We want a small cordless robot for people who already have a curtain track and want their curtains to open and close by themselves. It hangs on the track they have, drives along under it and takes the leading edge of the curtain with it. Tenants are the main buyers, so one person has to be able to put it up and take it down by hand, with no tools and no drilling. Plan for 100,000 a year.

It has to move curtains up to 8 kg, which take about 15 N to drag on plain gliders, and cover 2 m in under a minute. The tracks have a flat underside at least 10 mm wide. The runners' eyes hang 16 to 25 mm below it and are open 5.5 mm or more. Keep the body within 125 mm along the track, 60 mm deep and 125 mm high, and under 400 g, because it hangs on somebody's runners. I want four hours of running on a charge, and three months between charges at one opening and closing of 2 m a day. It charges at 5 V from an ordinary USB-C lead or a solar panel; allow for plug bodies up to 12.35 x 6.5 mm.

People will work it by phone or remote, but it must also work from the body itself. A tug on the curtain should start it, and the curtain must still draw by hand when the battery is flat. It should stop by itself at the end of the track or when something jams. It lives indoors at 0 to 45 °C, IP20 is enough, and it will hang in bedrooms, so keep the noise down.

The designer's answer:

**What the curtain asks of a wheel**

An 8 kg curtain weighs 78 N and drags with 15 N, so gliders have a friction of about 0.19. The robot needs a tyre pressed against the track, and whatever presses it must pull down on something. Only the runners offer a hold, and pulling on them adds drag.

With a force F on each of two runners, a robot of 3 N and a tyre friction of 0.6, the pull left for the curtain is 0.6 x (2F - 3) - 0.38F - 0.5 N for rolling. For 15 N, F must be about 21 N. I aim for 24 N: the tyre then carries 45 N and must push with 15 + 9.1 + 0.5 = 24.6 N, a friction of 0.55.

**Hanging from runners, pressing on the underside**

A wheel inside the track would need a version for each track section; the flat underside is common to all. One hook beside the wheel would tip the body: 45 N at 40 mm is 1.8 N m, against a weight of 3 N. So two hooks stand 40 mm either side of a central wheel.

The eyes vary by 9 mm in depth. With a sprung hook alone, a shallow eye gets about 12 N and a deep one none. Each hook therefore sits in a slider that the user pushes down after hanging the robot. A screw would do it too, but 20 mm on an M4 thread is 29 turns a side. A ratchet takes one push.

**Hooks and ratchets**

The hook is 3 mm stainless wire, bent. Its end is about 5 mm tall, so it enters a 5.5 mm eye. The worst sideways pull is 20 N, 20 mm above the pocket's floor: 400 N mm on a section of 2.65 mm³, or 151 MPa, which cold-drawn 304 carries.

The spring gives 1 N/mm from 6 N to about 26 N over 20 mm; I design the load path for 27 N. A black acetal carriage slides between ribs of both shells. A lever of glass-filled nylon, pinned to it, clicks down racks moulded inside the shells in 2.5 mm steps. Rack and pawl are raked 15 degrees, so the load draws them together. Pressing the lever's foot releases it. Millimetre scales beside each slot help to set both sides alike.

**A train that can be turned backward**

A worm drive would be compact, but it could lock the curtain when the battery is flat. I use spur gears and no brake.

The motor is a bought size 260, rated 1.85 mN m at 0.98 A. Five reductions give 259:1. At 72 % efficiency that is 0.34 N m at the axle, or 26 N at the 26 mm tyre, against the 24.6 N needed. After losses in the electronics and winding, about 2.4 V of 3.7 V is left for speed: about 38 r/min, or 51 mm/s.

The motor cannot go inside a 21 mm hub, so it lies parallel to the axle, below the wheel. Motor, encoder and gears take 45 mm across the body, which sets its 50 mm depth. Behind the wheel the housing leaves about 9 mm above the axle, so the output gear has a tip radius of only 7.1 mm, and an idler reaches up to it.

At the 0.5 N m peak that gear's teeth carry 500 / 6.3 = 79 N, and so do the idler's and those of the pinion that drives it, so these three gears are sintered steel. The gear before them has about 79 x 3.6 / 14.25 = 20 N on its pinion and is sintered steel too. The two fast gears before them are acetal and filled nylon, which run quieter; the motor's pinion is brass. All gears between motor and axle turn on fixed steel pins.

The axle runs in two bronze bushes, one each side of the wheel and both in the gear case, so the track's load bypasses the lid. With gear and wheel loads added, the rear bush sees about 110 N at that peak on 6 x 3 mm, or 6 MPa. A partition keeps grease from the tyre, and a trough keeps dust from the electrics. The whole drive hangs on four silicone mounts, for the noise.

**Four hours in the bottom of the body**

At 0.98 A, four hours take 4 Ah: two 18650 cells in parallel, bought as a pack with protection and a thermistor. The pack lies at the bottom, below the motor. The main board stands in front of it, with two switches behind buttons and the USB-C socket at the lower edge.

An accelerometer feels a tug, a jolt or a tilt. A magnet ring and Hall sensor on the motor's tail count travel. The bridge limits current to 1.33 A, so a blocked motor makes 1.33² x 0.65 = 1.15 W.

Six wires run from motor and encoder to the board and three from the battery, all on keyed plugs. None crosses a moving joint.

**Shapes that suit 100,000 a year**

The shells are ABS, injection moulded, with 1.8 mm walls. They part in the middle plane, so grooves and racks form in the direction of opening; only the scales, the guard ridges beside them and the plug recess need slides. Case, lid, hub and lever are glass-filled nylon, moulded with draft. The case's pin seats have three crush ribs 0.05 mm high, which grip a pin without bursting the bore. The tyre is moulded over its hub. Sintering gives the steel gears their teeth and bores in one stroke. The axle is turned, with two flats milled.

**Closing it and opening it again**

The drive and both tensioners are built as units. The front shell lies face down and takes light pipe, buttons, board, battery, drive and tensioners, all from above. Before it is screwed down, the board slides 1.2 mm toward the bottom edge, which brings its socket into the recess's floor. The rear shell closes over them through tapered lead-ins, with four 2.9 x 25 mm screws. The same screws open it to change the battery, which is plugged and not soldered to the board; the drive lies over it and lifts out first.

**Check against the brief**

- 8 kg curtain: not shown yet. The sum has the least to spare at eyes 25 mm down. There the last click holds the slider about 19.5 mm down, which gives about 22 N a hook and 0.6 x (2 x 22 - 3) - 0.38 x 22 - 0.5 = 15.7 N of pull. Hooks 2.5 mm longer would squeeze their springs 2.5 mm less at the same click and leave just under 20 N a hook and just under 14 N of pull. The friction of 0.6 is to be tested, and so is the gears' efficiency of 72 %, which leaves the motor less than 2 N in hand. If the tyre grips less, it needs another compound or shorter hooks; if the gears lose more, the ratio must rise, for which the speed leaves room.
- 2 m in a minute: met by calculation, 39 s.
- Track and eyes: met. The hooks bear 21.6 mm below the track at rest, rise 20 mm and go down 19.5 mm with their sliders, which covers 16 to 25 mm. Their 5 mm ends enter 5.5 mm eyes, and the 22 mm tyre spans a 10 mm flat.
- Size: met, 111.2 x 50 x 111 mm over thumb pieces and tyre, within 125 x 60 x 125 mm.
- Under 400 g: estimated at 300 to 335 g, to be weighed.
- Four hours: 4 Ah / (0.98 + 0.02) A = 4.0 h, electronics included, with new cells and no reserve for ageing; to be tested. A reserve needs cells of more than 2 Ah each.
- Three months: running takes 2 Ah, which leaves 0.9 mA for standby; to be tested.
- USB-C: met for the plug, the recess is 14 x 6.8 mm for a body of 12.35 x 6.5 mm. Charging from a lead or a panel is to be tested.
- No tools: met; the push is up to 26 N a side plus the drag of pawl and guides, which is to be tested.
- Phone or remote: the main board carries a Bluetooth module for both, at its upper edge; range is to be tested.
- Works from the body: met, two buttons.
- Drawing by hand, starting at a tug, stopping at a jam, noise, 0 to 45 °C: to be tested.
- IP20: met by layout; a 12.5 mm ball cannot pass the 9 mm slots, and liners and trough close the pockets and the wheel's opening. Nothing is sealed.

Weak spots: a user who tensions only to 15 N a hook gets 10 N of pull, too little for 8 kg. The scales need a mark for each depth of eye, which isn't in the model yet. The thumb pieces stand 5.6 mm proud, and without a guard a knock can release them. On deep eyes the robot then hangs loose and can fall on someone, so the shells have ridges on the far sides of the scales, as proud as the thumb pieces and 27 mm apart; whether a thumb between them still pushes the slider down and presses the foot, and a knock no longer does, has to be tried before release. There is no power switch and no thermal cut-out on the motor. How hot it gets when blocked has to be measured before release; if too hot, a cut-out must go in.

design.py (build123d, millimetres) builds the pieces and their assembly, and ends with product, the parts list, where each made piece names the folder of its shop programs. Part 1 of 2:

FILE: design.py
"""Curtain track robot: hangs by two sprung hooks in the runners of a curtain track and rolls along its underside."""

import functools
import math

from build123d import *

# x runs along the track, y from front to back, z upward. Outlines across y are given as (x, z).

DRAFT, FULL_DRAFT, NOTCH_DRAFT = 0.5, 1, 3  # degrees: on ribs and in bores, on outer walls, and on notches where the mould shuts off

# Housing
WIDTH, DEPTH, HEIGHT, CORNER = 100, 50, 100, 22
EDGE_R, EDGE_TURN, CROWN_R = 7, 56, 28  # the face turns into the side in two arcs
WALL = 1.8
HUMP_TOP, HUMP_R, HUMP_FLANK, HUMP_EDGE_R = 109.3, 17, 42, 2.5
HUMP_ROWS = [(0, 20, 8), (8, 20.5, 8), (15, 26, 12), (22, 48, 20)]  # from the middle, radius of the hollow flank, slope where it runs out
HUMP_CHEEK = HUMP_ROWS[-1][0]
OPENING_X, OPENING_Y, WHEEL_ROOM = 12.4, 12, 13.7  # the wheel's opening in the hump
POCKET_X, POCKET_Y, POCKET_Z, POCKET_R = 30.5, 10.5, 75, 5
SLOT_Y, SLOT_BOTTOM, SLOT_TOP = 4.5, 17.8, 62
RULE_BOTTOM, RULE_LENGTH, RULE_Y, TICK_W, TICK_DEPTH = 19.5, 40, -6, 0.35, 0.2
TICK_LONG, TICK_HALF, TICK_SHORT = 7, 4.6, 3.2
GUARD_X, GUARD_Y, GUARD_ROOT_R, GUARD_TIP_R = 44, 14.3, 1, 0.7  # the guard ridges taper from a root inside the skin to a round tip
GUARD_BOTTOM, GUARD_TOP, GUARD_RUN = 21, 57, 8.5  # they cover the thumb piece's foot over its whole way, and their ends slope
RIM, LIP_T, LIP_H, LIP_ROOT, LIP_PLAY, LIP_TOP = 1.25, 1.2, 1.5, 14, 0.1, 72  # the housing is split, with its seam in the middle plane
LAMP_Z, LAMP_D = 55.5, 1.2
UPPER_Z, UPPER_D, LOWER_Z, LOWER_D, BUTTON_PLAY = 43.2, 10.3, 26.7, 9.3, 0.3
RECESS_W, RECESS_FRONT, RECESS_BACK, RECESS_Z, RECESS_FLOOR = 14, -22, -15.2, 3.8, 1.1  # takes a USB-C plug body of 12.35 x 6.5

# Inside the housing
RIB, FUNNEL = 1.2, 0.5  # the funnels lead the tensioners and liners into their grooves
UPPER_POST, LOWER_POST = (22.3, 89.5), (23, 9.5)
POST_D, POST_PILOT, POST_BORE, POST_JOINT = 5.8, 2.3, 3.1, -2.5
WELL_D, WELL_BORE, WELL_FLOOR = 8.6, 5.9, 1.5  # the case screws lie in wells in the back
BOSS_D, BOSS_PILOT, LEAD_IN = 4.6, 1.75, 0.3
GUSSET_SPAN = 10.4
BUMPER_AT, BUMPER_L, BUMPER_GAP = (5.5, 8.6), 4, 0.5  # from the motor's axis
PIPE_D, PIPE_L, PIPE_PLAY, PIPE_BOSS_D, PIPE_BOSS_H = 3, 4.8, 0.15, 5.4, 3.5
SEAT = 0.99  # the seat of a bush against its diameter
CRUSH_RIBS, CRUSH_R, CRUSH_H = 3, 0.3, 0.05  # a gear pin's seat has the pin's own diameter, and round ribs that stand so high in it
SKIRT_D, SKIRT_WALL, BUTTON_DISH, BUTTON_STEM, BUTTON_GAP = 14.4, 1, 0.35, 2.4, 0.3
BUTTON_PAD_W, BUTTON_PAD_R, BUTTON_PAD_HOLE, BUTTON_PAD_T, BUTTON_PAD_GAP = 17, 8, 10.8, 3, 2.2  # the foam is drawn free; the skirts squeeze it to the gap

# Tensioners: the left one is the right one turned half round
HOOK_X, HOOK_WIRE, HOOK_R, HOOK_Z = 40, 3, 5, 85.9
HOOK_NECK, HOOK_NECK_R = 42, 4  # degrees, bend radius
HOOK_TIP, HOOK_CHAMFER = 65, 0.5  # degrees past the crown: held upright, it passes a runner's eye of 5.5
STEM_END, CROSS_PIN_Z, CROSS_PIN_D, CROSS_PIN_L, CROSS_PIN_MOUTH = 31, 33, 1.5, 8, 2
HOOK_STROKE, SLIDER_STROKE, LEVER_SWING = 20, 20.4, 6  # the slider runs 0.5 past its last click
RACK_TIP, RACK_ROOT, RACK_PITCH, RACK_LAND, RACK_Z, RACK_TEETH = 46.4, 48.3, 2.5, 0.35, 18.5, 11
RACK_RAKE = math.tan(math.radians(15))  # rack and pawl hook into each other, so that the load holds the pawl in
THUMB_Y, THUMB_TOP, THUMB_KNEE, THUMB_BOTTOM = 4.25, 61.5, 54.5, 41.7
THUMB_ROOT_X, THUMB_X, THUMB_PLATE, FOOT_X, FOOT_TOP = 52.9, 55.6, 2, 51.7, 44.5
WINDOW_BOTTOM, WINDOW_TOP, BLOCK_X, BLOCK_BOTTOM = 46.9, 53.9, 49.8, 38.5
LEVER_BACK, WING_Y, WING_LEAD, NECK_Y, SPINE_X, PAWL_DEPTH = 45.3, 9, 2, 1.6, 52.1, 1.35
PAWL_Z = RACK_Z + 9 * RACK_PITCH - PAWL_DEPTH * RACK_RAKE - 0.1
TAIL_T, TAIL_TOP, TAIL_STOP_Z, TAIL_PLAY = 1, 66, 64.5, 0.1  # the lever's tail keeps it from swinging out before the racks hold it
PIVOT, PIVOT_D, PIVOT_L, KNURL_D, KNURL_L, TONGUE_R, TONGUE_Y = (47.6, 57.7), 2, 8, 2.1, 3, 2.1, 2
RAIL_X, RAIL_T, RAIL_Y, GUIDE_Y, SLIDE_PLAY = 36.6, 1.3, 14, 9.8, 0.15
CARRIAGE_BOTTOM, CARRIAGE_TOP, CARRIAGE_FRONT, CARRIAGE_HEAD = 29.5, 72.2, 43.3, 2.5
CHANNEL_Y, CHEEK_Y, BRIDGE_X, BRIDGE_Z = 3.2, 4.5, 44.8, 55
LINER_WALL, LINER_RAIL_Y, LINER_RAIL_TOP, LINER_SLOT = 1.6, 14, 86, 15
LINER_Z = POCKET_Z - 1.4
WASHER_D, WASHER_BORE, WASHER_T = 6, 3.2, 0.5
SPRING_SEAT = CROSS_PIN_Z + CROSS_PIN_D / 2 + WASHER_T
HOOK_SPRING = dict(wire=0.7, outer=6, active_coils=16, free_length=41.7, fitted_length=CARRIAGE_TOP - CARRIAGE_HEAD - SPRING_SEAT)
PAWL_SPRING = dict(wire=0.4, outer=3.2, active_coils=9, free_length=10.5, fitted_length=LEVER_BACK - RAIL_X - RAIL_T)  # two of 4 N seat the pawl against the thumb that pushes the slider down
PEG_Y, PEG_Z, PEG_D, PEG_L = 6.2, 41.5, 2, 1.1
PEGS = [(PEG_Y, PEG_Z), (-PEG_Y, PEG_Z)]

# Wheel
AXLE, TYRE_D, TYRE_W, TYRE_CROWN = (0, 98), 26, 22, 0.2
HUB_D, HUB_WALL, HUB_BOSS_D, HUB_NOSE_D, HUB_LAND, HUB_KEYS, HUB_KEY = 21, 1.6, 10, 8.6, 5.8, 6, 1.4
FRONT_BUSH, REAR_BUSH, BUSH_L, BUSH_Y, BUSH_BOSS_D = (4, 8), (6, 9), 3, 11.4, 11.4  # bore and outside; one on each side of the wheel
JOURNAL_PLAY, END_PLAY = 0.04, 0.2
AXLE_D, JOURNAL_D, AXLE_FLAT, AXLE_CHAMFER = REAR_BUSH[0] - JOURNAL_PLAY, FRONT_BUSH[0] - JOURNAL_PLAY, 2.3, 0.3
AXLE_BORE, HUB_END = AXLE_D + 0.06, BUSH_Y - END_PLAY  # hub and output gear slide onto the axle's flats

# Gear train, 259:1, greased and shut in the gear case, as (module, teeth, profile shift)
PRESSURE_ANGLE, SHIFT = 20, 0.35
BACKLASH, CENTRE_PLAY, SEAT_BAND = 0.05, 0.05, 0.18  # off each tooth, and onto each centre distance: a mesh stays free when its seats stand a whole band too close
MOTOR_PINION, INPUT_PINION, FIRST_PINION, SECOND_PINION = [(0.5, teeth, SHIFT) for teeth in (12, 12, 12, 14)]
INPUT_WHEEL, FIRST_WHEEL, SECOND_WHEEL, THIRD_WHEEL = [(0.5, teeth, -SHIFT) for teeth in (32, 40, 49, 57)]
THIRD_PINION, IDLER, OUTPUT = (0.6, 12, SHIFT), (0.6, 49, -SHIFT), (0.6, 21, SHIFT)
MESHES = [(OUTPUT, IDLER, -82), (IDLER, THIRD_PINION, -50), (THIRD_WHEEL, SECOND_PINION, 234), (SECOND_WHEEL, FIRST_PINION, 174), (FIRST_WHEEL, INPUT_PINION, 141),
          (INPUT_WHEEL, MOTOR_PINION, 48)]  # from the axle back to the motor, each with its bearing in degrees
SLOW_Y, FAST_Y, GEAR_TOP, GEAR_PLAY = 11.7, 12.7, 18.05, 0.15  # along y: where the steel and the moulded gears begin, and where all end
FRONT_FACE, REAR_FACE, OUTPUT_FACE = 2.2, 2.3, 3.35  # the wheels lie in two layers, 0.8 or more apart
IDLER_PIN, GEAR_PIN = (3, 16), (2, 12)  # diameter and length; every gear between motor and axle turns on a fixed pin
IDLER_PIN_Y, GEAR_PIN_Y, STEEL_PLAY, PLASTIC_PLAY, THRUST_RING, PIN_BOSS_WALL = 5.5, 8.5, 0.1, 0.08, 1.1, 1.5
PINION_L, PINION_BORE, IDLER_HUB_D, IDLER_HUB_R = 4, 2.04, 6.1, 0.3
WINDOWS, WINDOW_D, WINDOW_CIRCLE = 6, 5, 17.2  # they lighten the two large steel wheels

# Gear case
PLATE_Y, PLATE_TOP, CASE_WALL, GEAR_GAP, OUTPUT_GAP = 9.5, 11.3, 1.2, 0.6, 0.45
LID_Y, LID_T, LID_RIB, LID_RIB_W, LID_BOSS = 18.5, 1.2, 2, 1, 2.9
TROUGH_D, TROUGH_Y, TROUGH_LEAN, CHEEK_T, PARTITION_TOP, BUSH_LIP = 31.2, 11.5, 3.5, 1.8, 12.8, 1.2  # the trough's rim falls toward the front by that many degrees
LID_SCREWS, LID_PEGS, LID_PEG_D, LID_PLAY = [(-15.5, 85.3), (-7.5, 37), (22.8, 79.7)], [(23.6, 47.3), (-26.7, 70)], 2, 0.1
LID_PIN_PLAY = {SLOW_Y: 0.18, FAST_Y: 0.3}  # the lid backs the steel gears' pins up under load; the others only find room in it
EAR_D, EAR_FRONT, MOUNT_D, MOUNT_L, MOUNT_FLANGE_D, MOUNT_FLANGE, MOUNT_SQUEEZE = 12.3, -6.5, 9, 6, 10.6, 1.5, 0.2
EAR_MIDDLE = (EAR_FRONT + PLATE_TOP) / 2

# Motor of size 260 with a rear shaft, and its encoder
MOTOR_D, MOTOR_L, MOTOR_CAP, MOTOR_BOSS_D, MOTOR_BOSS_H, MOTOR_SCREWS = 23.8, 26.9, 5, 6.2, 1.6, 17
SHAFT_D, SHAFT_FLAT, SHAFT_FRONT, SHAFT_REAR, TAB_SPAN, TAB_W, TAB_T, TAB_L = 2, 0.75, 8.4, 4.9, 17, 1.5, 0.4, 2
MOTOR_BACK = PLATE_Y - MOTOR_L
MAGNET_D, MAGNET_T = 13, 2
ENCODER_T, ENCODER_HOLE, ENCODER_EAR, ENCODER_EAR_W, ENCODER_WIRES, TAB_HOLE = 1, 6.6, 16.7, 14, 14.5, 1.8

# Battery, two 18650 cells with their protection board in a sleeve
PACK_L, PACK_H, PACK_T, PACK_Z = 69, 37.5, 19, 32.2
PACK_GAP, PACK_PLAY, LEDGE_X, LEDGE_T, STAND_X = 3.5, 0.55, 31, 1.6, 30.2  # it bears on the shells, clear of the board; its bay takes 70 x 38.3
PAD_L, PAD_H, PAD_Z, PAD_T, PAD_R, PAD_GAP = 50, 10, 28, 4, 2, 2.7  # the foam is drawn free; the ribs squeeze it to the gap
PAD_RIBS = (-21, -7, 7, 21)

# Main board
BOARD_Y, BOARD_T, BOARD_R, BOARD_HOLE = -17, 1.2, 1, 2.4
BOARD_OUTLINE = [(-19, 5.15), (19, 5.15), (19, 13.5), (30.5, 13.5), (30.5, 76), (0.5, 76), (0.5, 59.5), (-6, 53), (-13, 53), (-13, 41), (-30.5, 41), (-30.5, 13.5), (-19, 13.5)]
BOARD_SCREWS, BOARD_REST, BOARD_REST_L = [(-14, 10), (14, 10), (-9.8, 49.5), (12, 44)], (8, 73.5), 6  # a rib under the sockets takes the plugs' push
PACK_Y = BOARD_Y + BOARD_T + PACK_GAP + PACK_T / 2
SWITCH_W, SWITCH_BODY, SWITCH_H, SWITCH_KNOB, SWITCH_SPAN, SWITCH_TRAVEL = 6, 3.5, 4.3, 3.5, 9, 0.25
BUTTON_STROKE = SWITCH_TRAVEL + BUTTON_GAP
USB_W, USB_H, USB_L, USB_MOUTH = 8.94, 3.26, 6.8, 4  # USB-C receptacle
RADIO_AT, RADIO_W, RADIO_L, RADIO_T, RADIO_H, RADIO_AERIAL = (21, 67.5), 10, 16, 0.8, 2.2, 4  # Bluetooth module; the board has no copper behind its aerial
PH_PITCH, PH_H, PH_T, PH_PIN_ROW, PH_WALL, PH_PIN, PH_PIN_L, PH_HOLE, PLUG_L, PLUG_OUT = 2, 6, 4.5, 1.7, 0.5, 0.5, 3.4, 0.75, 6.8, 2  # JST PH, top entry
MOTOR_SOCKET, MOTOR_POLES, BATTERY_SOCKET, BATTERY_POLES = (4.5, 65), 6, (11, 66), 3  # the middle of each row of pins; both stand on the board's open back, above the battery
WIRE_D = 1


def polar(centre, distance, degrees):
    return centre[0] + distance * math.cos(math.radians(degrees)), centre[1] + distance * math.sin(math.radians(degrees))


def bearing_of(start, end):
    return math.degrees(math.atan2(end[1] - start[1], end[0] - start[0]))


def gear_train():
    """Centre, turn as drawn and speed against the shaft before, for each shaft from the axle back to the motor."""
    shafts = [(AXLE, 0, 1)]
    for (module, teeth, _), (_, mate, _), bearing in MESHES:
        centre, turn, _ = shafts[-1]
        shafts.append((polar(centre, module * (teeth + mate) / 2 + CENTRE_PLAY, bearing), bearing + 180 - 180 / mate + (bearing - turn) * teeth / mate, -teeth / mate))
    return shafts


SHAFTS = gear_train()
_, IDLER_AT, THIRD_AT, SECOND_AT, FIRST_AT, INPUT_AT, MOTOR_AT = [centre for centre, _, _ in SHAFTS]
GEAR_PINS = [(IDLER_AT, IDLER_PIN, IDLER_PIN_Y, SLOW_Y), (THIRD_AT, GEAR_PIN, GEAR_PIN_Y, SLOW_Y), (SECOND_AT, GEAR_PIN, GEAR_PIN_Y, SLOW_Y), (FIRST_AT, GEAR_PIN, GEAR_PIN_Y, FAST_Y),
             (INPUT_AT, GEAR_PIN, PLATE_Y, FAST_Y)]  # centre, size, and the y at which pin and gear begin; the last pin stands on the motor's face
LOW, MID, HIGH = Align.MIN, Align.CENTER, Align.MAX
STANDING, HANGING = (MID, MID, LOW), (MID, MID, HIGH)


def across(y):
    """The sketch plane at that y, seen from the front; it extrudes toward the front."""
    return Plane.XZ.offset(-y)


def both_sides(point):
    return [point, (-point[0], point[1])]


def strip(x0, x1, y0, y1, mode=Mode.ADD):
    """A rectangle in the open sketch, by its sides."""
    with Locations(((x0 + x1) / 2, (y0 + y1) / 2)):
        Rectangle(abs(x1 - x0), abs(y1 - y0), mode=mode)


def discs(points, diameter, mode=Mode.ADD):
    """Circles in the open sketch."""
    with Locations(*points):
        Circle(diameter / 2, mode=mode)


# ---------------------------------------------------------------- housing

def pillow(inset):
    """The front half of the body, that far under its skin."""
    crown_turn = 90 - FULL_DRAFT - EDGE_TURN
    sin_edge, cos_edge = math.sin(math.radians(EDGE_TURN)), math.cos(math.radians(EDGE_TURN))
    sin_draft, cos_draft = math.sin(math.radians(FULL_DRAFT)), math.cos(math.radians(FULL_DRAFT))
    straight = DEPTH / 2 - EDGE_R * (1 - cos_edge) - CROWN_R * (cos_edge - sin_draft)
    flat = WIDTH / 2 - EDGE_R * sin_edge - CROWN_R * (cos_draft - sin_edge) - straight * sin_draft / cos_draft
    centre_x, centre_z, face = WIDTH / 2 - CORNER, HEIGHT - CORNER, inset - DEPTH / 2
    with BuildPart() as body:
        with BuildSketch(Plane.XY.offset(centre_z)) as section:
            with BuildLine():
                front = Line((centre_x, face), (flat, face))
                edge = JernArc(front @ 1, front % 1, EDGE_R - inset, EDGE_TURN)
                crown = JernArc(edge @ 1, edge % 1, CROWN_R - inset, crown_turn)
                Polyline(crown @ 1, (WIDTH / 2 - inset, 0), (centre_x, 0), front @ 0)
            make_face()
        revolve(axis=Axis((centre_x, 0, centre_z), (0, -1, 0)), revolution_arc=90)
        extrude(section.sketch, centre_z - HEIGHT / 2, dir=(0, 0, -1))
        extrude(body.faces().filter_by(Axis.X).sort_by(Axis.X)[0], centre_x, dir=(-1, 0, 0))
        with Locations((0, 0, HEIGHT / 2)):
            Box(centre_x, -face, centre_z - HEIGHT / 2, align=(LOW, HIGH, LOW))
        mirror(about=Plane.YZ)
        mirror(about=Plane.XY.offset(HEIGHT / 2))
    return body.part


def hump(inset):
    """The front half of the hump over the wheel, that far under its skin."""
    foot, tail = HEIGHT - 12, 4
    with BuildPart() as body:
        for y, hollow_r, run_out in HUMP_ROWS:
            centre = (0, HUMP_TOP - HUMP_R - y * math.tan(math.radians(FULL_DRAFT)))
            left, top, right = (polar(centre, HUMP_R - inset, 90 + turn) for turn in (HUMP_FLANK, 0, -HUMP_FLANK))
            with BuildSketch(across(-y)):
                with BuildLine():
                    crown = ThreePointArc(left, top, right)
                    flank = JernArc(right, crown % 1, hollow_r + inset, HUMP_FLANK - run_out)
                    end = flank @ 1 + (flank % 1) * tail
                    run = Polyline(flank @ 1, end, (end.X, foot))
                    mirror([flank, *run.edges()], about=Plane.YZ)
                    Line((end.X, foot), (-end.X, foot))
                make_face()
        loft()
        if inset:
            split(bisect_by=across(inset - HUMP_CHEEK), keep=Keep.BOTTOM)
        else:
            cheek = body.faces().sort_by(Axis.Y)[0]
            fillet([edge for edge in cheek.edges() if edge.bounding_box().min.Z > foot + 1], HUMP_EDGE_R)
    return body.part


@functools.cache
def skin(inset):
    """The solid front half of the housing."""
    with BuildPart() as body:
        add(pillow(inset))
        add(hump(inset))
    return body.part


@functools.cache
def openings():
    """What the front half lacks for the wheel, the hook pockets and the slider slots."""
    with BuildPart() as tools:
        with BuildSketch(across(0)):
            strip(POCKET_X, WIDTH / 2 + 5, POCKET_Z, HEIGHT + 5)
        extrude(amount=POCKET_Y, taper=DRAFT)
        fillet(tools.faces().sort_by(Axis.Y)[0].edges().sort_by(Axis.Z)[0], POCKET_R)
        with BuildSketch(across(-SLOT_Y)):
            strip(RACK_TIP - 1, WIDTH / 2 + 5, SLOT_BOTTOM, SLOT_TOP)
        extrude(amount=-SLOT_Y, taper=-NOTCH_DRAFT)
        mirror(about=Plane.YZ)
        with BuildSketch(across(-OPENING_Y)):
            strip(-OPENING_X, OPENING_X, AXLE[1], HUMP_TOP + 5)
        extrude(amount=-OPENING_Y, taper=-NOTCH_DRAFT)
        with BuildSketch(across(0)):
            discs([AXLE], 2 * WHEEL_ROOM)
        extrude(amount=OPENING_Y, taper=DRAFT)
    return tools.part


@functools.cache
def room():
    """The room in the front half, less the ribs, racks and ledges that both shells have."""
    inner, outer = RAIL_X - SLIDE_PLAY - 0.1, RAIL_X + RAIL_T + SLIDE_PLAY
    stop, parting, half_pack, liner = CARRIAGE_BOTTOM - SLIDER_STROKE, 0.3, PACK_H / 2 + PACK_PLAY, POCKET_Y + LINER_WALL + SLIDE_PLAY
    with BuildPart() as ribs:
        with BuildSketch(across(-GUIDE_Y)):  # outer guide rib and the carriage's two stops
            strip(outer, outer + RIB, 0, LINER_RAIL_TOP)
            strip(inner - 0.5, outer, stop - RIB, stop)
            strip(inner - 0.5, outer, CARRIAGE_TOP, LINER_Z)
        extrude(amount=DEPTH / 2, taper=-DRAFT)
        with BuildSketch(across(-GUIDE_Y)):  # funnel of the carriage's groove
            strip(inner - 2, outer + FUNNEL, stop - FUNNEL, CARRIAGE_TOP + FUNNEL)
        extrude(amount=2 * FUNNEL, taper=35, mode=Mode.SUBTRACT)
        with BuildSketch(across(-parting)):  # wall between battery and carriage, the rib under the battery and the ledge over it
            strip(inner - RIB, inner, 0, LINER_RAIL_TOP)
            strip(STAND_X - RIB / 2, STAND_X + RIB / 2, 0, PACK_Z - half_pack)
            strip(LEDGE_X, inner, PACK_Z + half_pack, PACK_Z + half_pack + LEDGE_T)
        extrude(amount=DEPTH / 2, taper=-DRAFT)
        with BuildSketch(across(-parting)):  # the wall's lead-in for the carriage
            strip(inner - LEAD_IN, outer, stop - FUNNEL, HEIGHT)
        extrude(amount=2 * FUNNEL, taper=25, mode=Mode.SUBTRACT)
        with BuildSketch(across(0)):  # the ribs step back for the liner
            strip(POCKET_X, WIDTH / 2, LINER_Z - 0.2, HEIGHT)
        extrude(amount=liner, taper=DRAFT, mode=Mode.SUBTRACT)
        with BuildSketch(across(0.2 - liner)):  # funnel of the liner's groove
            strip(inner - FUNNEL, outer + FUNNEL, LINER_Z - FUNNEL, HEIGHT)
        extrude(amount=2 * FUNNEL, taper=35, mode=Mode.SUBTRACT)
        with BuildSketch(across(-SLOT_Y)):  # rack
            with BuildLine():
                teeth = [(x, RACK_Z + k * RACK_PITCH + z) for k in range(RACK_TEETH) for x, z in ((RACK_ROOT, (RACK_ROOT - RACK_TIP) * RACK_RAKE), (RACK_TIP, 0), (RACK_TIP, RACK_LAND), (RACK_ROOT, RACK_PITCH - 0.3))]
                Polyline(*teeth, (WIDTH / 2, teeth[-1][1]), (WIDTH / 2, teeth[0][1]), close=True)
            make_face()
        extrude(amount=DEPTH / 2 - 2 * SLOT_Y - WALL, taper=-DRAFT)
        mirror(about=Plane.YZ)
    with BuildPart() as hollow:
        add(skin(WALL))
        add(ribs.part, mode=Mode.SUBTRACT)
    return hollow.part


@functools.cache
def rule_ticks():
    """The engraved millimetre ticks in front of both slots; the rear shell has their mirror image."""
    with BuildPart() as ticks:
        with BuildSketch(Plane.YZ.offset(WIDTH / 2 - WALL)):
            for length, step in ((TICK_SHORT, 1), (TICK_HALF, 5), (TICK_LONG, 10)):
                with Locations((RULE_Y - length / 2, RULE_BOTTOM + RULE_LENGTH / 2)), GridLocations(0, step, 1, RULE_LENGTH // step + 1):
                    Rectangle(length, TICK_W)
        extrude(amount=2 * WALL)
        add(pillow(TICK_DEPTH), mode=Mode.SUBTRACT)
        mirror(about=Plane.YZ)
    return ticks.part


@functools.cache
def thumb_guards():
    """The front half's ridges beyond the scales, as proud as the thumb pieces, against knocks. The slides that form the scales form them too."""
    inner, outer = GUARD_X - 2, THUMB_X + 1
    with BuildPart() as guards:
        with BuildSketch():
            add(belt_round([((GUARD_X, -GUARD_Y), GUARD_ROOT_R), ((THUMB_X - GUARD_TIP_R, -GUARD_Y), GUARD_TIP_R)]))
        extrude(amount=HEIGHT)
        with BuildSketch(across(0)):
            with BuildLine():
                Polyline((inner, GUARD_BOTTOM - GUARD_RUN), (outer, GUARD_BOTTOM), (outer, GUARD_TOP), (inner, GUARD_TOP + GUARD_RUN), close=True)
            make_face()
        extrude(amount=DEPTH / 2, mode=Mode.INTERSECT)
        mirror(about=Plane.YZ)
    return guards.part


def plug_recess():
    """The recess for the charging plug, and the hole for the USB-C socket in its floor."""
    with BuildPart() as recess:
        with BuildSketch(Plane.XY.offset(RECESS_Z)):
            with Locations((0, (RECESS_FRONT + RECESS_BACK) / 2)):
                RectangleRounded(RECESS_W, RECESS_BACK - RECESS_FRONT, 1)
        extrude(amount=-RECESS_Z - 1, taper=-FULL_DRAFT)
        with BuildSketch(Plane.XY.offset(RECESS_Z)):
            with Locations((0, BOARD_Y - USB_H / 2)):
                RectangleRounded(USB_W + 0.5, USB_H + 0.5, 1.3)
        extrude(amount=RECESS_FLOOR + 1.5)
    return recess.part


def rim_band(outer, inner, longer):
    """A band between two insets of the parting's outline, along the bottom and above the slots."""
    with BuildSketch(across(0)) as band:
        with Locations((0, HEIGHT / 2)):
            for inset, mode in ((outer, Mode.ADD), (inner, Mode.SUBTRACT)):
                RectangleRounded(WIDTH - 2 * inset, HEIGHT - 2 * inset, CORNER - inset, mode=mode)
        strip(-WIDTH, WIDTH, LIP_TOP + longer, HEIGHT, Mode.SUBTRACT)
        strip(-WIDTH, WIDTH, SLOT_BOTTOM - 2 + longer, SLOT_TOP + 2 - longer, Mode.SUBTRACT)
    return band.sketch


def lip_root():
    """The thicker rim under the rear shell's lip, which runs out in the wall."""
    inset = RIM + LIP_PLAY + LIP_T
    with BuildPart() as core:
        with BuildSketch():
            RectangleRounded(WIDTH - 2 * inset, HEIGHT - 2 * inset, CORNER - inset)
        extrude(amount=LIP_ROOT, taper=DRAFT)
    with BuildPart() as root:
        extrude(rim_band(RIM, inset + 1, 0), -LIP_ROOT, taper=-DRAFT)
        add(rearward((0, HEIGHT / 2), 0) * core.part, mode=Mode.SUBTRACT)
    return root.part


def screw_posts(root_y):
    """The four posts from where they meet to that y, with a lead-in for the drive's mounts."""
    length, place = abs(root_y - POST_JOINT), rearward if root_y > POST_JOINT else frontward
    with BuildPart() as post:
        Cone(POST_D / 2, POST_D / 2 + length * math.tan(math.radians(DRAFT)), length, align=STANDING)
        chamfer(post.edges().sort_by(Axis.Z)[0], LEAD_IN)
    return [place(at, POST_JOINT) * post.part for at in both_sides(UPPER_POST) + both_sides(LOWER_POST)]


def make_front_shell():
    floor, posts = WALL - DEPTH / 2, both_sides(UPPER_POST) + both_sides(LOWER_POST)
    with BuildPart() as bosses:
        add(screw_posts(-DEPTH / 2))
        with BuildSketch(across(PACK_Y - PACK_T / 2)):  # seats for the ends of both cells
            with Locations((0, PACK_Z)), GridLocations(LEDGE_X + PACK_L / 2 + 1, PACK_H - PACK_T, 2, 2):
                Rectangle(PACK_L / 2 + 1 - LEDGE_X, LEDGE_T)
        extrude(amount=DEPTH / 2 + PACK_Y - PACK_T / 2, taper=-DRAFT)
        with BuildSketch(across(EAR_FRONT - MOUNT_FLANGE + MOUNT_SQUEEZE)):  # the drive's mounts bear on these gussets
            with Locations(*both_sides(UPPER_POST)):
                Rectangle(GUSSET_SPAN, RIB)
                Rectangle(RIB, GUSSET_SPAN)
            for x, z in both_sides(LOWER_POST):
                strip(x - RIB / 2, x + RIB / 2, 0, z)
        extrude(amount=DEPTH / 2, taper=-DRAFT)
        with BuildSketch(across(BOARD_Y)):
            discs(BOARD_SCREWS, BOSS_D)
            with Locations(BOARD_REST):
                Rectangle(BOARD_REST_L, RIB)
        extrude(amount=DEPTH / 2 + BOARD_Y, taper=-DRAFT)
        with BuildSketch(across(MOTOR_BACK - ENCODER_T - BUMPER_GAP)):  # in a fall the drive swings against this rib, before its shaft meets the wall
            with Locations(MOTOR_AT), Locations(BUMPER_AT):
                Rectangle(BUMPER_L, RIB)
        extrude(amount=DEPTH / 2 + MOTOR_BACK - ENCODER_T - BUMPER_GAP, taper=-DRAFT)
        with BuildSketch(across(floor + PIPE_BOSS_H)):
            discs([(0, LAMP_Z)], PIPE_BOSS_D)
        extrude(amount=PIPE_BOSS_H + WALL, taper=-DRAFT)
        with BuildSketch(across(RECESS_BACK + RIB)):  # floor of the plug's recess
            strip(-RECESS_W / 2 - RIB, RECESS_W / 2 + RIB, 0, RECESS_Z + RECESS_FLOOR)
        extrude(amount=DEPTH / 2 + RECESS_BACK, taper=-DRAFT)
    with BuildPart() as hollow:
        add(room())
        add(bosses.part, mode=Mode.SUBTRACT)
    with BuildPart() as shell:
        add(skin(0))
        add(thumb_guards())
        add(hollow.part, mode=Mode.SUBTRACT)
        extrude(rim_band(RIM, RIM + LIP_T + 0.3, 0.3), LIP_H + 0.2, mode=Mode.SUBTRACT)  # rebate for the rear shell's lip
        add(openings(), mode=Mode.SUBTRACT)
        add(plug_recess(), mode=Mode.SUBTRACT)
        add(rule_ticks(), mode=Mode.SUBTRACT)
        with BuildSketch(across(POST_JOINT)):
            discs(posts, POST_PILOT)
        extrude(amount=POST_JOINT - floor, taper=DRAFT, mode=Mode.SUBTRACT)
        with BuildSketch(across(BOARD_Y)):
            discs(BOARD_SCREWS, BOSS_PILOT)
        extrude(amount=BOARD_Y - floor + 0.2, mode=Mode.SUBTRACT)
        with BuildSketch(across(floor)):
            discs([(0, LAMP_Z)], PIPE_D + PIPE_PLAY)
        extrude(amount=-PIPE_BOSS_H, mode=Mode.SUBTRACT)
        with BuildSketch(across(floor)):
            discs([(0, LAMP_Z)], LAMP_D + 0.2)
            discs([(0, UPPER_Z)], UPPER_D + BUTTON_PLAY)
            discs([(0, LOWER_Z)], LOWER_D + BUTTON_PLAY)
        extrude(amount=WALL, mode=Mode.SUBTRACT)
    return shell.part


WELL_Y = PLATE_TOP + MOUNT_FLANGE - MOUNT_SQUEEZE
CASE_SCREW_Y = WELL_Y + WELL_FLOOR


def make_rear_shell():  # the back, with its screws' wells
    posts = both_sides(UPPER_POST) + both_sides(LOWER_POST)
    with BuildPart() as hollow:
        add(mirror(room(), Plane.XZ, mode=Mode.PRIVATE))
        add(lip_root(), mode=Mode.SUBTRACT)
        with BuildSketch(across(WELL_Y)):
            discs(posts, WELL_D)
        extrude(amount=WELL_Y - DEPTH / 2, taper=-DRAFT, mode=Mode.SUBTRACT)
        with BuildSketch(across(PACK_Y + PACK_T / 2 + PAD_GAP)):  # bed for the battery's pad
            for x in PAD_RIBS:
                strip(x - RIB / 2, x + RIB / 2, PAD_Z - PAD_H / 2, PAD_Z + PAD_H / 2)
        extrude(amount=-DEPTH / 2, taper=-DRAFT, mode=Mode.SUBTRACT)
    with BuildPart() as shell:
        add(mirror(skin(0), Plane.XZ, mode=Mode.PRIVATE))
        add(mirror(thumb_guards(), Plane.XZ, mode=Mode.PRIVATE))
        add(hollow.part, mode=Mode.SUBTRACT)
        add(mirror(openings(), Plane.XZ, mode=Mode.PRIVATE), mode=Mode.SUBTRACT)
        add(mirror(rule_ticks(), Plane.XZ, mode=Mode.PRIVATE), mode=Mode.SUBTRACT)
        extrude(rim_band(RIM + LIP_PLAY, RIM + LIP_PLAY + LIP_T, 0), LIP_H, taper=NOTCH_DRAFT)
        add(screw_posts(WELL_Y))
        with BuildSketch(across(CASE_SCREW_Y)):
            discs(posts, WELL_BORE)
        extrude(amount=CASE_SCREW_Y - DEPTH / 2, taper=-DRAFT, mode=Mode.SUBTRACT)
        with BuildSketch(across(POST_JOINT)):
            discs(posts, POST_BORE)
        extrude(amount=POST_JOINT - CASE_SCREW_Y, taper=-DRAFT, mode=Mode.SUBTRACT)
    return shell.part


def make_pocket_liner():
    """Walls and floor of a hook's pocket. The slot in its floor takes the curtain's pull from the hook."""
    with BuildPart() as pocket:
        with BuildSketch(Plane.XY.offset(POCKET_Z)):
            strip(POCKET_X, WIDTH, 0.1 - POCKET_Y, POCKET_Y - 0.1)
        extrude(amount=HEIGHT - POCKET_Z, taper=-DRAFT)
        fillet(pocket.faces().sort_by(Axis.Z)[0].edges().filter_by(Axis.X), POCKET_R)
    with BuildPart() as liner:
        with BuildSketch(Plane.XY.offset(LINER_Z)):
            strip(POCKET_X - LINER_WALL, WIDTH / 2 - WALL - 0.3, -POCKET_Y - LINER_WALL, POCKET_Y + LINER_WALL)
        extrude(amount=HEIGHT - LINER_Z, taper=DRAFT)
        with BuildSketch(Plane.XY.offset(LINER_Z)):
            strip(RAIL_X - 0.05, RAIL_X + RAIL_T + 0.1, -LINER_RAIL_Y, LINER_RAIL_Y)
        extrude(amount=LINER_RAIL_TOP - LINER_Z, taper=DRAFT)
        under_skin = pillow(WALL + 0.1)
        add(under_skin + mirror(under_skin, Plane.XZ, mode=Mode.PRIVATE), mode=Mode.INTERSECT)
        add(pocket.part, mode=Mode.SUBTRACT)
        with BuildSketch(Plane.XY.offset(LINER_Z)):
            with Locations((HOOK_X, 0)):
                SlotOverall(LINER_SLOT, HOOK_WIRE + 0.4, rotation=90)
        extrude(amount=POCKET_Z + POCKET_R - LINER_Z, taper=-FULL_DRAFT, mode=Mode.SUBTRACT)
    return liner.part


def button(diameter):
    """A dished cap; z = 0 is the face of its flange, and its skirt rides on the foam pad, which holds it out."""
    head, skirt, gap = diameter / 2, SKIRT_D / 2, BOARD_Y + DEPTH / 2 - WALL
    skirt_end, stem_end = BUTTON_PAD_GAP - gap, SWITCH_H + BUTTON_GAP - gap
    with BuildPart() as cap:
        with BuildSketch(Plane.XZ):
            with BuildLine():
                dish = JernArc((0, WALL - BUTTON_DISH), (1, 0), head ** 2 / (2 * BUTTON_DISH), math.degrees(2 * BUTTON_DISH * (head - 0.5) / head ** 2))
                Polyline(dish @ 1, (head - 0.2, (dish @ 1).Y), (head, WALL - 0.3), (head, 0), (skirt - 0.1, 0), (skirt, skirt_end), (skirt - SKIRT_WALL, skirt_end), (skirt - SKIRT_WALL - 0.1, -SKIRT_WALL),
                         (head - 1.2, -SKIRT_WALL), (head - 1.3, 0), (BUTTON_STEM / 2 + 0.1, 0), (BUTTON_STEM / 2, stem_end), (0, stem_end), dish @ 0)
            make_face()
        revolve(axis=Axis.Z)
    return cap.part


def make_upper_button():
    return button(UPPER_D)


def make_lower_button():
    return button(LOWER_D)


def make_button_pad():
    with BuildPart() as pad:
        with BuildSketch():
            RectangleRounded(UPPER_Z - LOWER_Z + BUTTON_PAD_W, BUTTON_PAD_W, BUTTON_PAD_R)
            discs(both_sides(((UPPER_Z - LOWER_Z) / 2, 0)), BUTTON_PAD_HOLE, Mode.SUBTRACT)
        extrude(amount=BUTTON_PAD_T)
    return pad.part


def make_light_pipe():
    with BuildPart() as pipe:
        Cylinder(PIPE_D / 2, PIPE_L, align=HANGING)
        chamfer(pipe.edges().sort_by(Axis.Z)[-1], LEAD_IN)
        Cylinder(LAMP_D / 2, WALL, align=STANDING)
    return pipe.part


# ---------------------------------------------------------------- tensioners, drawn where the right one stands

def cross_pin_slot():
    """The cross pin's track, whose ends stop the hook."""
    with BuildSketch() as slot:
        with Locations((HOOK_X, CROSS_PIN_Z + HOOK_STROKE / 2)):
            SlotOverall(HOOK_STROKE + CROSS_PIN_D, CROSS_PIN_D + 2 * SLIDE_PLAY, rotation=90)
    return slot.sketch


def spring_channel():
    """The room for spring and stem. Its ledges carry the washer and the spring until the cross pin is in, and back the stem up while that is driven."""
    ledge, mouth = SPRING_SEAT - WASHER_T - 0.05, Plane.YZ.offset(CARRIAGE_FRONT)
    with BuildPart() as channel:
        with BuildSketch(mouth):
            strip(-CHANNEL_Y, CHANNEL_Y, ledge, CARRIAGE_TOP - CARRIAGE_HEAD - 0.03)
            strip(-HOOK_WIRE / 2 - SLIDE_PLAY, HOOK_WIRE / 2 + SLIDE_PLAY, CARRIAGE_BOTTOM + RIB, ledge)
        extrude(amount=RAIL_X - CARRIAGE_FRONT, taper=-DRAFT)
    return channel.part


def make_carriage():
    back, rail_face = Plane.YZ.offset(RAIL_X), Plane.YZ.offset(RAIL_X + RAIL_T)
    with BuildPart() as carriage:
        with BuildSketch(back):  # rails
            strip(-RAIL_Y, RAIL_Y, CARRIAGE_BOTTOM, CARRIAGE_TOP)
        extrude(amount=RAIL_T)
        chamfer(carriage.faces().sort_by(Axis.X)[-1].edges().filter_by(Axis.Z), FUNNEL)
        with BuildSketch(rail_face):  # cheeks
            strip(-CHEEK_Y, CHEEK_Y, CARRIAGE_BOTTOM, CARRIAGE_TOP)
        extrude(amount=CARRIAGE_FRONT - RAIL_X - RAIL_T, taper=DRAFT)
        chamfer(carriage.faces().sort_by(Axis.X)[-1].edges().sort_by(Axis.Z)[0], 0.7)
        with BuildSketch(rail_face):  # fences that run on the guide ribs, and the pawl springs' pegs
            for way in (-1, 1):
                strip(way * (GUIDE_Y - SLIDE_PLAY - RIB), way * (GUIDE_Y - SLIDE_PLAY), CARRIAGE_BOTTOM, CARRIAGE_TOP)
            discs(PEGS, PEG_D)
        extrude(amount=PEG_L)
        with BuildSketch(Plane.YZ.offset(CARRIAGE_FRONT)):  # bridge
            strip(0.2 - CHEEK_Y, CHEEK_Y - 0.2, BRIDGE_Z, CARRIAGE_TOP - 0.2)
        extrude(amount=BRIDGE_X - CARRIAGE_FRONT, taper=DRAFT)
        with BuildSketch(Plane.YZ.offset(BRIDGE_X)):  # stop for the lever's tail
            strip(-CHANNEL_Y, CHANNEL_Y, TAIL_STOP_Z, TAIL_TOP + 0.5)
        extrude(amount=LEVER_BACK - TAIL_PLAY - BRIDGE_X)
        with BuildSketch(across(0)):  # tongue for the lever
            strip(BRIDGE_X, PIVOT[0], PIVOT[1] - TONGUE_R, PIVOT[1] + TONGUE_R)
            discs([PIVOT], 2 * TONGUE_R)
        extrude(amount=TONGUE_Y, both=True)
        add(spring_channel(), mode=Mode.SUBTRACT)
        with BuildSketch(across(0)):
            add(cross_pin_slot())
            discs([PIVOT], PIVOT_D)
        extrude(amount=CHEEK_Y + 1, both=True, mode=Mode.SUBTRACT)
        with Locations((HOOK_X, 0, CARRIAGE_TOP)):
            Cylinder(HOOK_WIRE / 2 + SLIDE_PLAY, CARRIAGE_HEAD + 1, align=HANGING, mode=Mode.SUBTRACT)
    return carriage.part


def lever_cores():
    """The hollows in the lever's back: the fork over the carriage's tongue, and the one that thins the pawl block."""
    fork_top = PIVOT[1] + TONGUE_R + 0.35
    with BuildPart() as cores:
        with BuildSketch(Plane.YZ.offset(LEVER_BACK - 0.2)):
            strip(-TONGUE_Y - 0.3, TONGUE_Y + 0.3, WINDOW_TOP - 0.6, fork_top)
        extrude(amount=SPINE_X - LEVER_BACK + 0.2, taper=DRAFT)
        split(bisect_by=Plane((THUMB_ROOT_X - THUMB_PLATE, 0, THUMB_TOP), z_dir=(THUMB_TOP - THUMB_KNEE, 0, THUMB_X - THUMB_ROOT_X)), keep=Keep.BOTTOM)
        with BuildSketch(Plane.YZ.offset(LEVER_BACK - 0.2)):
            strip(1.7 - THUMB_Y, THUMB_Y - 1.7, BLOCK_BOTTOM + 1.5, WINDOW_BOTTOM - 1.5)
        extrude(amount=BLOCK_X - LEVER_BACK - 1.5, taper=DRAFT)
    return cores.part


def make_pawl_lever():
    """The thumb piece, a one-way pawl. Going down, its teeth ride over the racks' slopes; their raked tops hold against the spring. Pressed in at the bottom, it lets go."""
    plate, tooth = THUMB_X - THUMB_PLATE, RACK_TIP + PAWL_DEPTH
    with BuildPart() as lever:
        with BuildSketch(across(0)) as thumb:
            with BuildLine():
                Polyline((LEVER_BACK, TAIL_TOP), (LEVER_BACK + TAIL_T, TAIL_TOP), (LEVER_BACK + TAIL_T + 0.4, THUMB_TOP), (THUMB_ROOT_X, THUMB_TOP), (THUMB_X, THUMB_KNEE),
                         (THUMB_X, THUMB_BOTTOM), (FOOT_X, THUMB_BOTTOM), (FOOT_X, FOOT_TOP), (plate, FOOT_TOP), (plate, WINDOW_TOP), (LEVER_BACK, WINDOW_TOP), close=True)
            make_face()
            corner = lambda x, z: thumb.vertices().sort_by_distance((x, z, 0))[0]
            fillet(corner(THUMB_X, THUMB_KNEE), 12)
            fillet(corner(THUMB_ROOT_X, THUMB_TOP), 1.5)
            fillet([corner(THUMB_X, THUMB_BOTTOM), corner(plate, WINDOW_TOP)], 0.6)
        extrude(amount=THUMB_Y, taper=DRAFT)
        with BuildSketch(across(0)):  # pawl block
            strip(LEVER_BACK, BLOCK_X, BLOCK_BOTTOM, WINDOW_BOTTOM)
        extrude(amount=THUMB_Y, taper=DRAFT)
        with BuildSketch(across(0)):  # neck from the foot to the block, and the spine behind the plate
            strip(BLOCK_X - 1, plate + 1, THUMB_BOTTOM + 0.2, WINDOW_BOTTOM - 0.2)
            strip(SPINE_X, plate + 1, FOOT_TOP, WINDOW_TOP + 1)
        extrude(amount=NECK_Y)
        with BuildSketch(across(0)):  # wing with its tooth
            with BuildLine():
                Polyline((LEVER_BACK, BLOCK_BOTTOM), (RACK_TIP, BLOCK_BOTTOM), (RACK_TIP, PAWL_Z - 1.6), (tooth, PAWL_Z - 0.3), (tooth, PAWL_Z + PAWL_DEPTH * RACK_RAKE),
                         (RACK_TIP, PAWL_Z), (RACK_TIP, FOOT_TOP), (LEVER_BACK, FOOT_TOP), close=True)
            make_face()
        extrude(amount=WING_Y, taper=DRAFT)
        with BuildSketch(Plane.XY.offset(BLOCK_BOTTOM - 1)):  # the wing's end is bevelled, so that the rack lifts it as the shell closes
            with BuildLine():
                Polyline((tooth, WING_LEAD - WING_Y), (tooth - 2 * WING_LEAD, -WING_LEAD - WING_Y), (tooth, -WING_LEAD - WING_Y), close=True)
            make_face()
        extrude(amount=FOOT_TOP - BLOCK_BOTTOM + 2, dir=(0, 0, 1), mode=Mode.SUBTRACT)
        mirror(about=Plane.XZ)
        add(lever_cores(), mode=Mode.SUBTRACT)
        with BuildSketch(Plane.YZ.offset(LEVER_BACK + 0.2)):
            discs(PEGS, PEG_D)
        extrude(amount=-PEG_L - 0.2)
        with BuildSketch(across(0)):
            discs([PIVOT], PIVOT_D + 0.2)
        extrude(amount=THUMB_Y, both=True, mode=Mode.SUBTRACT)
    return lever.part


HOOK_NECK_TANGENT = HOOK_NECK_R * math.tan(math.radians(HOOK_NECK / 2))
HOOK_STEM = HOOK_Z - HOOK_R / math.sin(math.radians(HOOK_NECK)) - HOOK_NECK_TANGENT - STEM_END
HOOK_SLANT = HOOK_R / math.tan(math.radians(HOOK_NECK)) - HOOK_NECK_TANGENT
HOOK_LOOP = HOOK_NECK + 90 + HOOK_TIP


def make_hook():
    """Of cold-drawn wire. The stem stands on z = 0; the loop lies across the track and opens to the front."""
    with BuildPart() as hook:
        with BuildLine(Plane.YZ):
            stem = Line((0, 0), (0, HOOK_STEM))
            neck = JernArc(stem @ 1, stem % 1, HOOK_NECK_R, -HOOK_NECK)
            slant = Line(neck @ 1, neck @ 1 + (neck % 1) * HOOK_SLANT)
            JernArc(slant @ 1, slant % 1, HOOK_R, HOOK_LOOP)
        with BuildSketch():
            Circle(HOOK_WIRE / 2)
        sweep()
        chamfer(hook.faces().filter_by(GeomType.PLANE).edges(), HOOK_CHAMFER)
        with Locations(frontward((0, CROSS_PIN_Z - STEM_END), -HOOK_WIRE / 2)):
            CounterSinkHole(CROSS_PIN_D / 2, CROSS_PIN_MOUTH / 2, 2 * HOOK_WIRE, 90)
    return hook.part


def coil_spring(sizes):
    with BuildPart() as spring:
        Cylinder(sizes["outer"] / 2, sizes["fitted_length"], align=STANDING)
        Hole(sizes["outer"] / 2 - sizes["wire"])
    return spring.part


def make_hook_spring():
    return coil_spring(HOOK_SPRING)


def make_pawl_spring():
    return coil_spring(PAWL_SPRING)


# ---------------------------------------------------------------- drive; round pieces have z along their axis

def tip_radius(gear):
    module, teeth, shift = gear
    return module * (teeth / 2 + 1 + shift)


@functools.cache
def gear_outline(gear):
    """Involute teeth, the first one on +x."""
    module, teeth, shift = gear
    pressure = math.radians(PRESSURE_ANGLE)
    pitch, tip = module * teeth / 2, tip_radius(gear)
    base, root = pitch * math.cos(pressure), tip - 2.25 * module
    involute = lambda angle: math.tan(angle) - angle
    thickness = module * (math.pi / 2 + 2 * shift * math.tan(pressure)) - BACKLASH
    half = lambda r: math.degrees(thickness / (2 * pitch) + involute(pressure) - involute(math.acos(min(base / r, 1))))
    start = base if base > root + module / 4 else root
    on_flank = lambda r, side, turn=0: polar((0, 0), r, turn + side * half(r))
    with BuildLine() as tooth:
        for side in (-1, 1):
            if root < start:
                Line(on_flank(root, side), on_flank(start, side))
            ThreePointArc(on_flank(start, side), on_flank((start + tip) / 2, side), on_flank(tip, side))
        Line(on_flank(tip, -1), on_flank(tip, 1))
        Line(on_flank(root, 1), on_flank(root, -1, 360 / teeth))
    return Face(Wire([edge.rotate(Axis.Z, 360 * k / teeth) for k in range(teeth) for edge in tooth.edges()]))


def flat_bore(diameter, shaft=AXLE_D, flat=AXLE_FLAT):
    """A bore for a shaft with a flat toward +x, with the same play all round."""
    with BuildSketch() as section:
        Circle(diameter / 2)
        strip(flat + (diameter - shaft) / 2, diameter, -diameter, diameter, Mode.SUBTRACT)
    return section.sketch


def gear_holes(pin, play, windows=False):
    """The bore for a pin, and the windows of a large steel wheel."""
    with BuildSketch() as holes:
        Circle((pin[0] + play) / 2)
        if windows:
            with PolarLocations(WINDOW_CIRCLE / 2, WINDOWS):
                Circle(WINDOW_D / 2)
    return holes.sketch


def stepped_gear(levels, holes):
    """Gears one on another, as (gear, face width), from z = 0 upward."""
    height = 0
    with BuildPart() as piece:
        for gear, width in levels:
            with BuildSketch(Plane.XY.offset(height)):
                add(gear_outline(gear))
            extrude(amount=width)
            height += width
        extrude(holes, height, dir=(0, 0, 1), mode=Mode.SUBTRACT)
    return piece.part


FAST_L, SLOW_L = GEAR_TOP - FAST_Y, GEAR_TOP - SLOW_Y
INPUT_LEVELS = [(INPUT_WHEEL, REAR_FACE), (INPUT_PINION, FAST_L - REAR_FACE)]
FIRST_LEVELS = [(FIRST_WHEEL, FRONT_FACE), (FIRST_PINION, FAST_L - FRONT_FACE)]
SECOND_LEVELS = [(SECOND_WHEEL, REAR_FACE), (SECOND_PINION, SLOW_L - REAR_FACE)]
THIRD_LEVELS = [(THIRD_WHEEL, FRONT_FACE), (THIRD_PINION, SLOW_L - FRONT_FACE)]
HUB_FLAT_END, GEAR_FLAT_END = BUSH_Y + 0.1, GEAR_TOP - OUTPUT_FACE - 0.1  # along y; the rear journal lies between them


def make_motor_pinion():
    """The shaft's flat drives it; retaining compound keeps it in place."""
    with BuildPart() as pinion:
        extrude(gear_outline(MOTOR_PINION), PINION_L, dir=(0, 0, 1))
        extrude(flat_bore(PINION_BORE, SHAFT_D, SHAFT_FLAT), PINION_L, mode=Mode.SUBTRACT)
    return pinion.part


def make_input_gear():
    return stepped_gear(INPUT_LEVELS, gear_holes(GEAR_PIN, PLASTIC_PLAY))


def make_first_gear():
    return stepped_gear(FIRST_LEVELS, gear_holes(GEAR_PIN, PLASTIC_PLAY))


def make_second_gear():
    return stepped_gear(SECOND_LEVELS, gear_holes(GEAR_PIN, STEEL_PLAY))


def make_third_gear():
    return stepped_gear(THIRD_LEVELS, gear_holes(GEAR_PIN, STEEL_PLAY, windows=True))


def idler_hub():
    """It reaches past the third wheel to the floor of the gear room."""
    with BuildPart() as hub:
        Cylinder(IDLER_HUB_D / 2 + 2 * IDLER_HUB_R, OUTPUT_FACE, align=STANDING)
        Cylinder(IDLER_HUB_D / 2, SLOW_L, align=STANDING)
        fillet(hub.edges().filter_by(GeomType.CIRCLE).group_by(Axis.Z)[1].sort_by(SortBy.RADIUS)[0], IDLER_HUB_R)
    return hub.part


def make_idler_gear():
    with BuildPart() as gear:
        extrude(gear_outline(IDLER), OUTPUT_FACE, dir=(0, 0, 1))
        add(idler_hub())
        extrude(gear_holes(IDLER_PIN, STEEL_PLAY, windows=True), SLOW_L, dir=(0, 0, 1), mode=Mode.SUBTRACT)
    return gear.part


def make_output_gear():
    return stepped_gear([(OUTPUT, OUTPUT_FACE)], flat_bore(AXLE_BORE))


def make_axle():
    """z = 0 is the wheel's middle. It is pushed in from the gear room, through the rear bush and the hub, until its shoulder meets the front bush."""
    with BuildPart() as axle:
        with Locations((0, 0, -GEAR_TOP)):
            Cylinder(AXLE_D / 2, GEAR_TOP + HUB_END, align=STANDING)
        Cylinder(JOURNAL_D / 2, HUB_END + BUSH_L, align=STANDING)
        rims = axle.edges().filter_by(GeomType.CIRCLE)
        chamfer([rim for rim in rims if rim.radius > JOURNAL_D / 2 + 0.1 or rim.arc_center.Z > BUSH_Y], AXLE_CHAMFER)
        with BuildSketch(Plane.YZ.offset(AXLE_FLAT)):  # flats for the hub and for the output gear
            strip(-AXLE_D, AXLE_D, -HUB_FLAT_END, BUSH_Y)
            strip(-AXLE_D, AXLE_D, -GEAR_TOP - 1, -GEAR_FLAT_END)
        extrude(amount=AXLE_D, mode=Mode.SUBTRACT)
    return axle.part


@functools.cache
def hub_outside():
    """The hub's rim with the ribs that key the tyre."""
    with BuildPart() as drum:
        Cone(HUB_D / 2, HUB_D / 2 - 0.2, TYRE_W / 2, align=STANDING)
        with BuildSketch(), PolarLocations(HUB_D / 2, HUB_KEYS, start_angle=180 / HUB_KEYS):
            Rectangle(HUB_KEY, HUB_KEY)
        extrude(amount=TYRE_W / 2, taper=FULL_DRAFT)
        mirror(about=Plane.XY)
    return drum.part


def hub_pockets(play=0):
    """The four hollows in each side of the hub, smaller by that much all round."""
    with BuildPart() as pockets:
        with BuildSketch(Plane.XY.offset(HUB_WALL / 2 + play)):
            Circle(HUB_D / 2 - HUB_WALL - play)
            Circle(HUB_BOSS_D / 2 + play, mode=Mode.SUBTRACT)
            Rectangle(HUB_D, HUB_WALL + 2 * play, mode=Mode.SUBTRACT)
            Rectangle(HUB_WALL + 2 * play, HUB_D, mode=Mode.SUBTRACT)
        extrude(amount=TYRE_W / 2, taper=-FULL_DRAFT)
        mirror(about=Plane.XY)
    return pockets.part

def make_wheel_hub():
    """The axle's flat drives it; its two noses run against the bushes. The bore is straight in the middle and has draft beyond."""
    with BuildPart() as hub:
        add(hub_outside())
        add(hub_pockets(), mode=Mode.SUBTRACT)
        Cylinder(HUB_NOSE_D / 2, 2 * HUB_END)
        extrude(flat_bore(AXLE_BORE), HUB_LAND / 2, both=True, mode=Mode.SUBTRACT)
        for way in (-1, 1):
            with BuildSketch(Plane.XY.offset(way * HUB_LAND / 2)):
                add(flat_bore(AXLE_BORE))
            extrude(amount=way * HUB_END, taper=-DRAFT, mode=Mode.SUBTRACT)
        for end in (0, -1):
            chamfer(hub.faces().sort_by(Axis.Z)[end].inner_wires()[0].edges(), LEAD_IN)
    return hub.part


def tyre_outside():
    with BuildPart() as tread:
        Cone(TYRE_D / 2, TYRE_D / 2 - TYRE_CROWN, TYRE_W / 2, align=STANDING)
        fillet(tread.edges().sort_by(Axis.Z)[-1], 0.6)
        mirror(about=Plane.XY)
    return tread.part


def make_tyre():
    with BuildPart() as tyre:
        add(tyre_outside())
        add(hub_outside(), mode=Mode.SUBTRACT)
    return tyre.part


def belt_round(rounds):
    """The face that a belt would enclose round these circles, given anticlockwise as (centre, radius)."""
    pairs = list(zip(rounds, rounds[1:] + rounds[:1]))
    normals = [bearing_of(a, b) - math.degrees(math.acos((ra - rb) / math.dist(a, b))) for (a, ra), (b, rb) in pairs]
    with BuildSketch() as outline:
        with BuildLine():
            for k, ((a, ra), (b, rb)) in enumerate(pairs):
                CenterArc(a, ra, normals[k - 1], (normals[k] - normals[k - 1]) % 360)
                Line(polar(a, ra, normals[k]), polar(b, rb, normals[k]))
        make_face()
    return outline.sketch


def gear_room(grow):
    """The outline round the gears and the motor's face, grown by that much."""
    wheels = [(INPUT_AT, INPUT_WHEEL), (FIRST_AT, FIRST_WHEEL), (SECOND_AT, SECOND_WHEEL), (THIRD_AT, THIRD_WHEEL), (IDLER_AT, IDLER)]
    rounds = [(centre, tip_radius(wheel) + GEAR_GAP + grow) for centre, wheel in wheels]
    output, motor = (AXLE, tip_radius(OUTPUT) + OUTPUT_GAP + grow), (MOTOR_AT, MOTOR_SCREWS / 2 + 2 + GEAR_GAP + grow)
    with BuildSketch() as outline:
        add(belt_round([motor, *rounds]))
        add(belt_round([output, motor, rounds[-1]]))
    return outline.sketch


def wheel_room():
    """The inside of the trough, open upward, between the front cheek and the partition."""
    with BuildPart() as hollow:
        with BuildSketch(across(0)):
            with BuildLine():
                bowl = CenterArc(AXLE, WHEEL_ROOM, 180 + NOTCH_DRAFT, 180 - 2 * NOTCH_DRAFT)
                Polyline(bowl @ 0, bowl @ 0 - (bowl % 0) * TYRE_D, bowl @ 1 + (bowl % 1) * TYRE_D, bowl @ 1)
            make_face()
        extrude(amount=DEPTH / 2, both=True)
        with BuildSketch(Plane.XY.offset(AXLE[1] - TROUGH_D / 2)):
            Rectangle(WIDTH, 2 * TROUGH_Y)
        extrude(amount=2 * TYRE_D, taper=-DRAFT, mode=Mode.INTERSECT)
    return hollow.part


def seat(centre, mouth, floor, diameter):
    """A round seat along y, with a lead-in at its mouth."""
    depth, place = abs(floor - mouth), rearward if floor > mouth else frontward
    with BuildPart() as bore:
        Cylinder(diameter / 2, depth, align=STANDING)
        Cone(diameter / 2 + LEAD_IN, diameter / 2, 2 * LEAD_IN, align=STANDING)
    return place(centre, mouth) * bore.part


def ribbed_seat(centre, mouth, floor, diameter):
    """A gear pin's seat, with a lead-in at its mouth. Its crush ribs grip and centre the pin at any size that the mould gives, without bursting the bore."""
    with BuildPart() as bore:
        with BuildSketch():
            Circle(diameter / 2)
            with PolarLocations(diameter / 2 - CRUSH_H + CRUSH_R, CRUSH_RIBS):
                Circle(CRUSH_R, mode=Mode.SUBTRACT)
        extrude(amount=mouth - floor)
        Cone(diameter / 2 + LEAD_IN, diameter / 2 - LEAD_IN, 4 * LEAD_IN, align=STANDING)
    return frontward(centre, mouth) * bore.part


def motor_screws():
    return [polar(MOTOR_AT, MOTOR_SCREWS / 2, bearing) for bearing in (0, 180)]
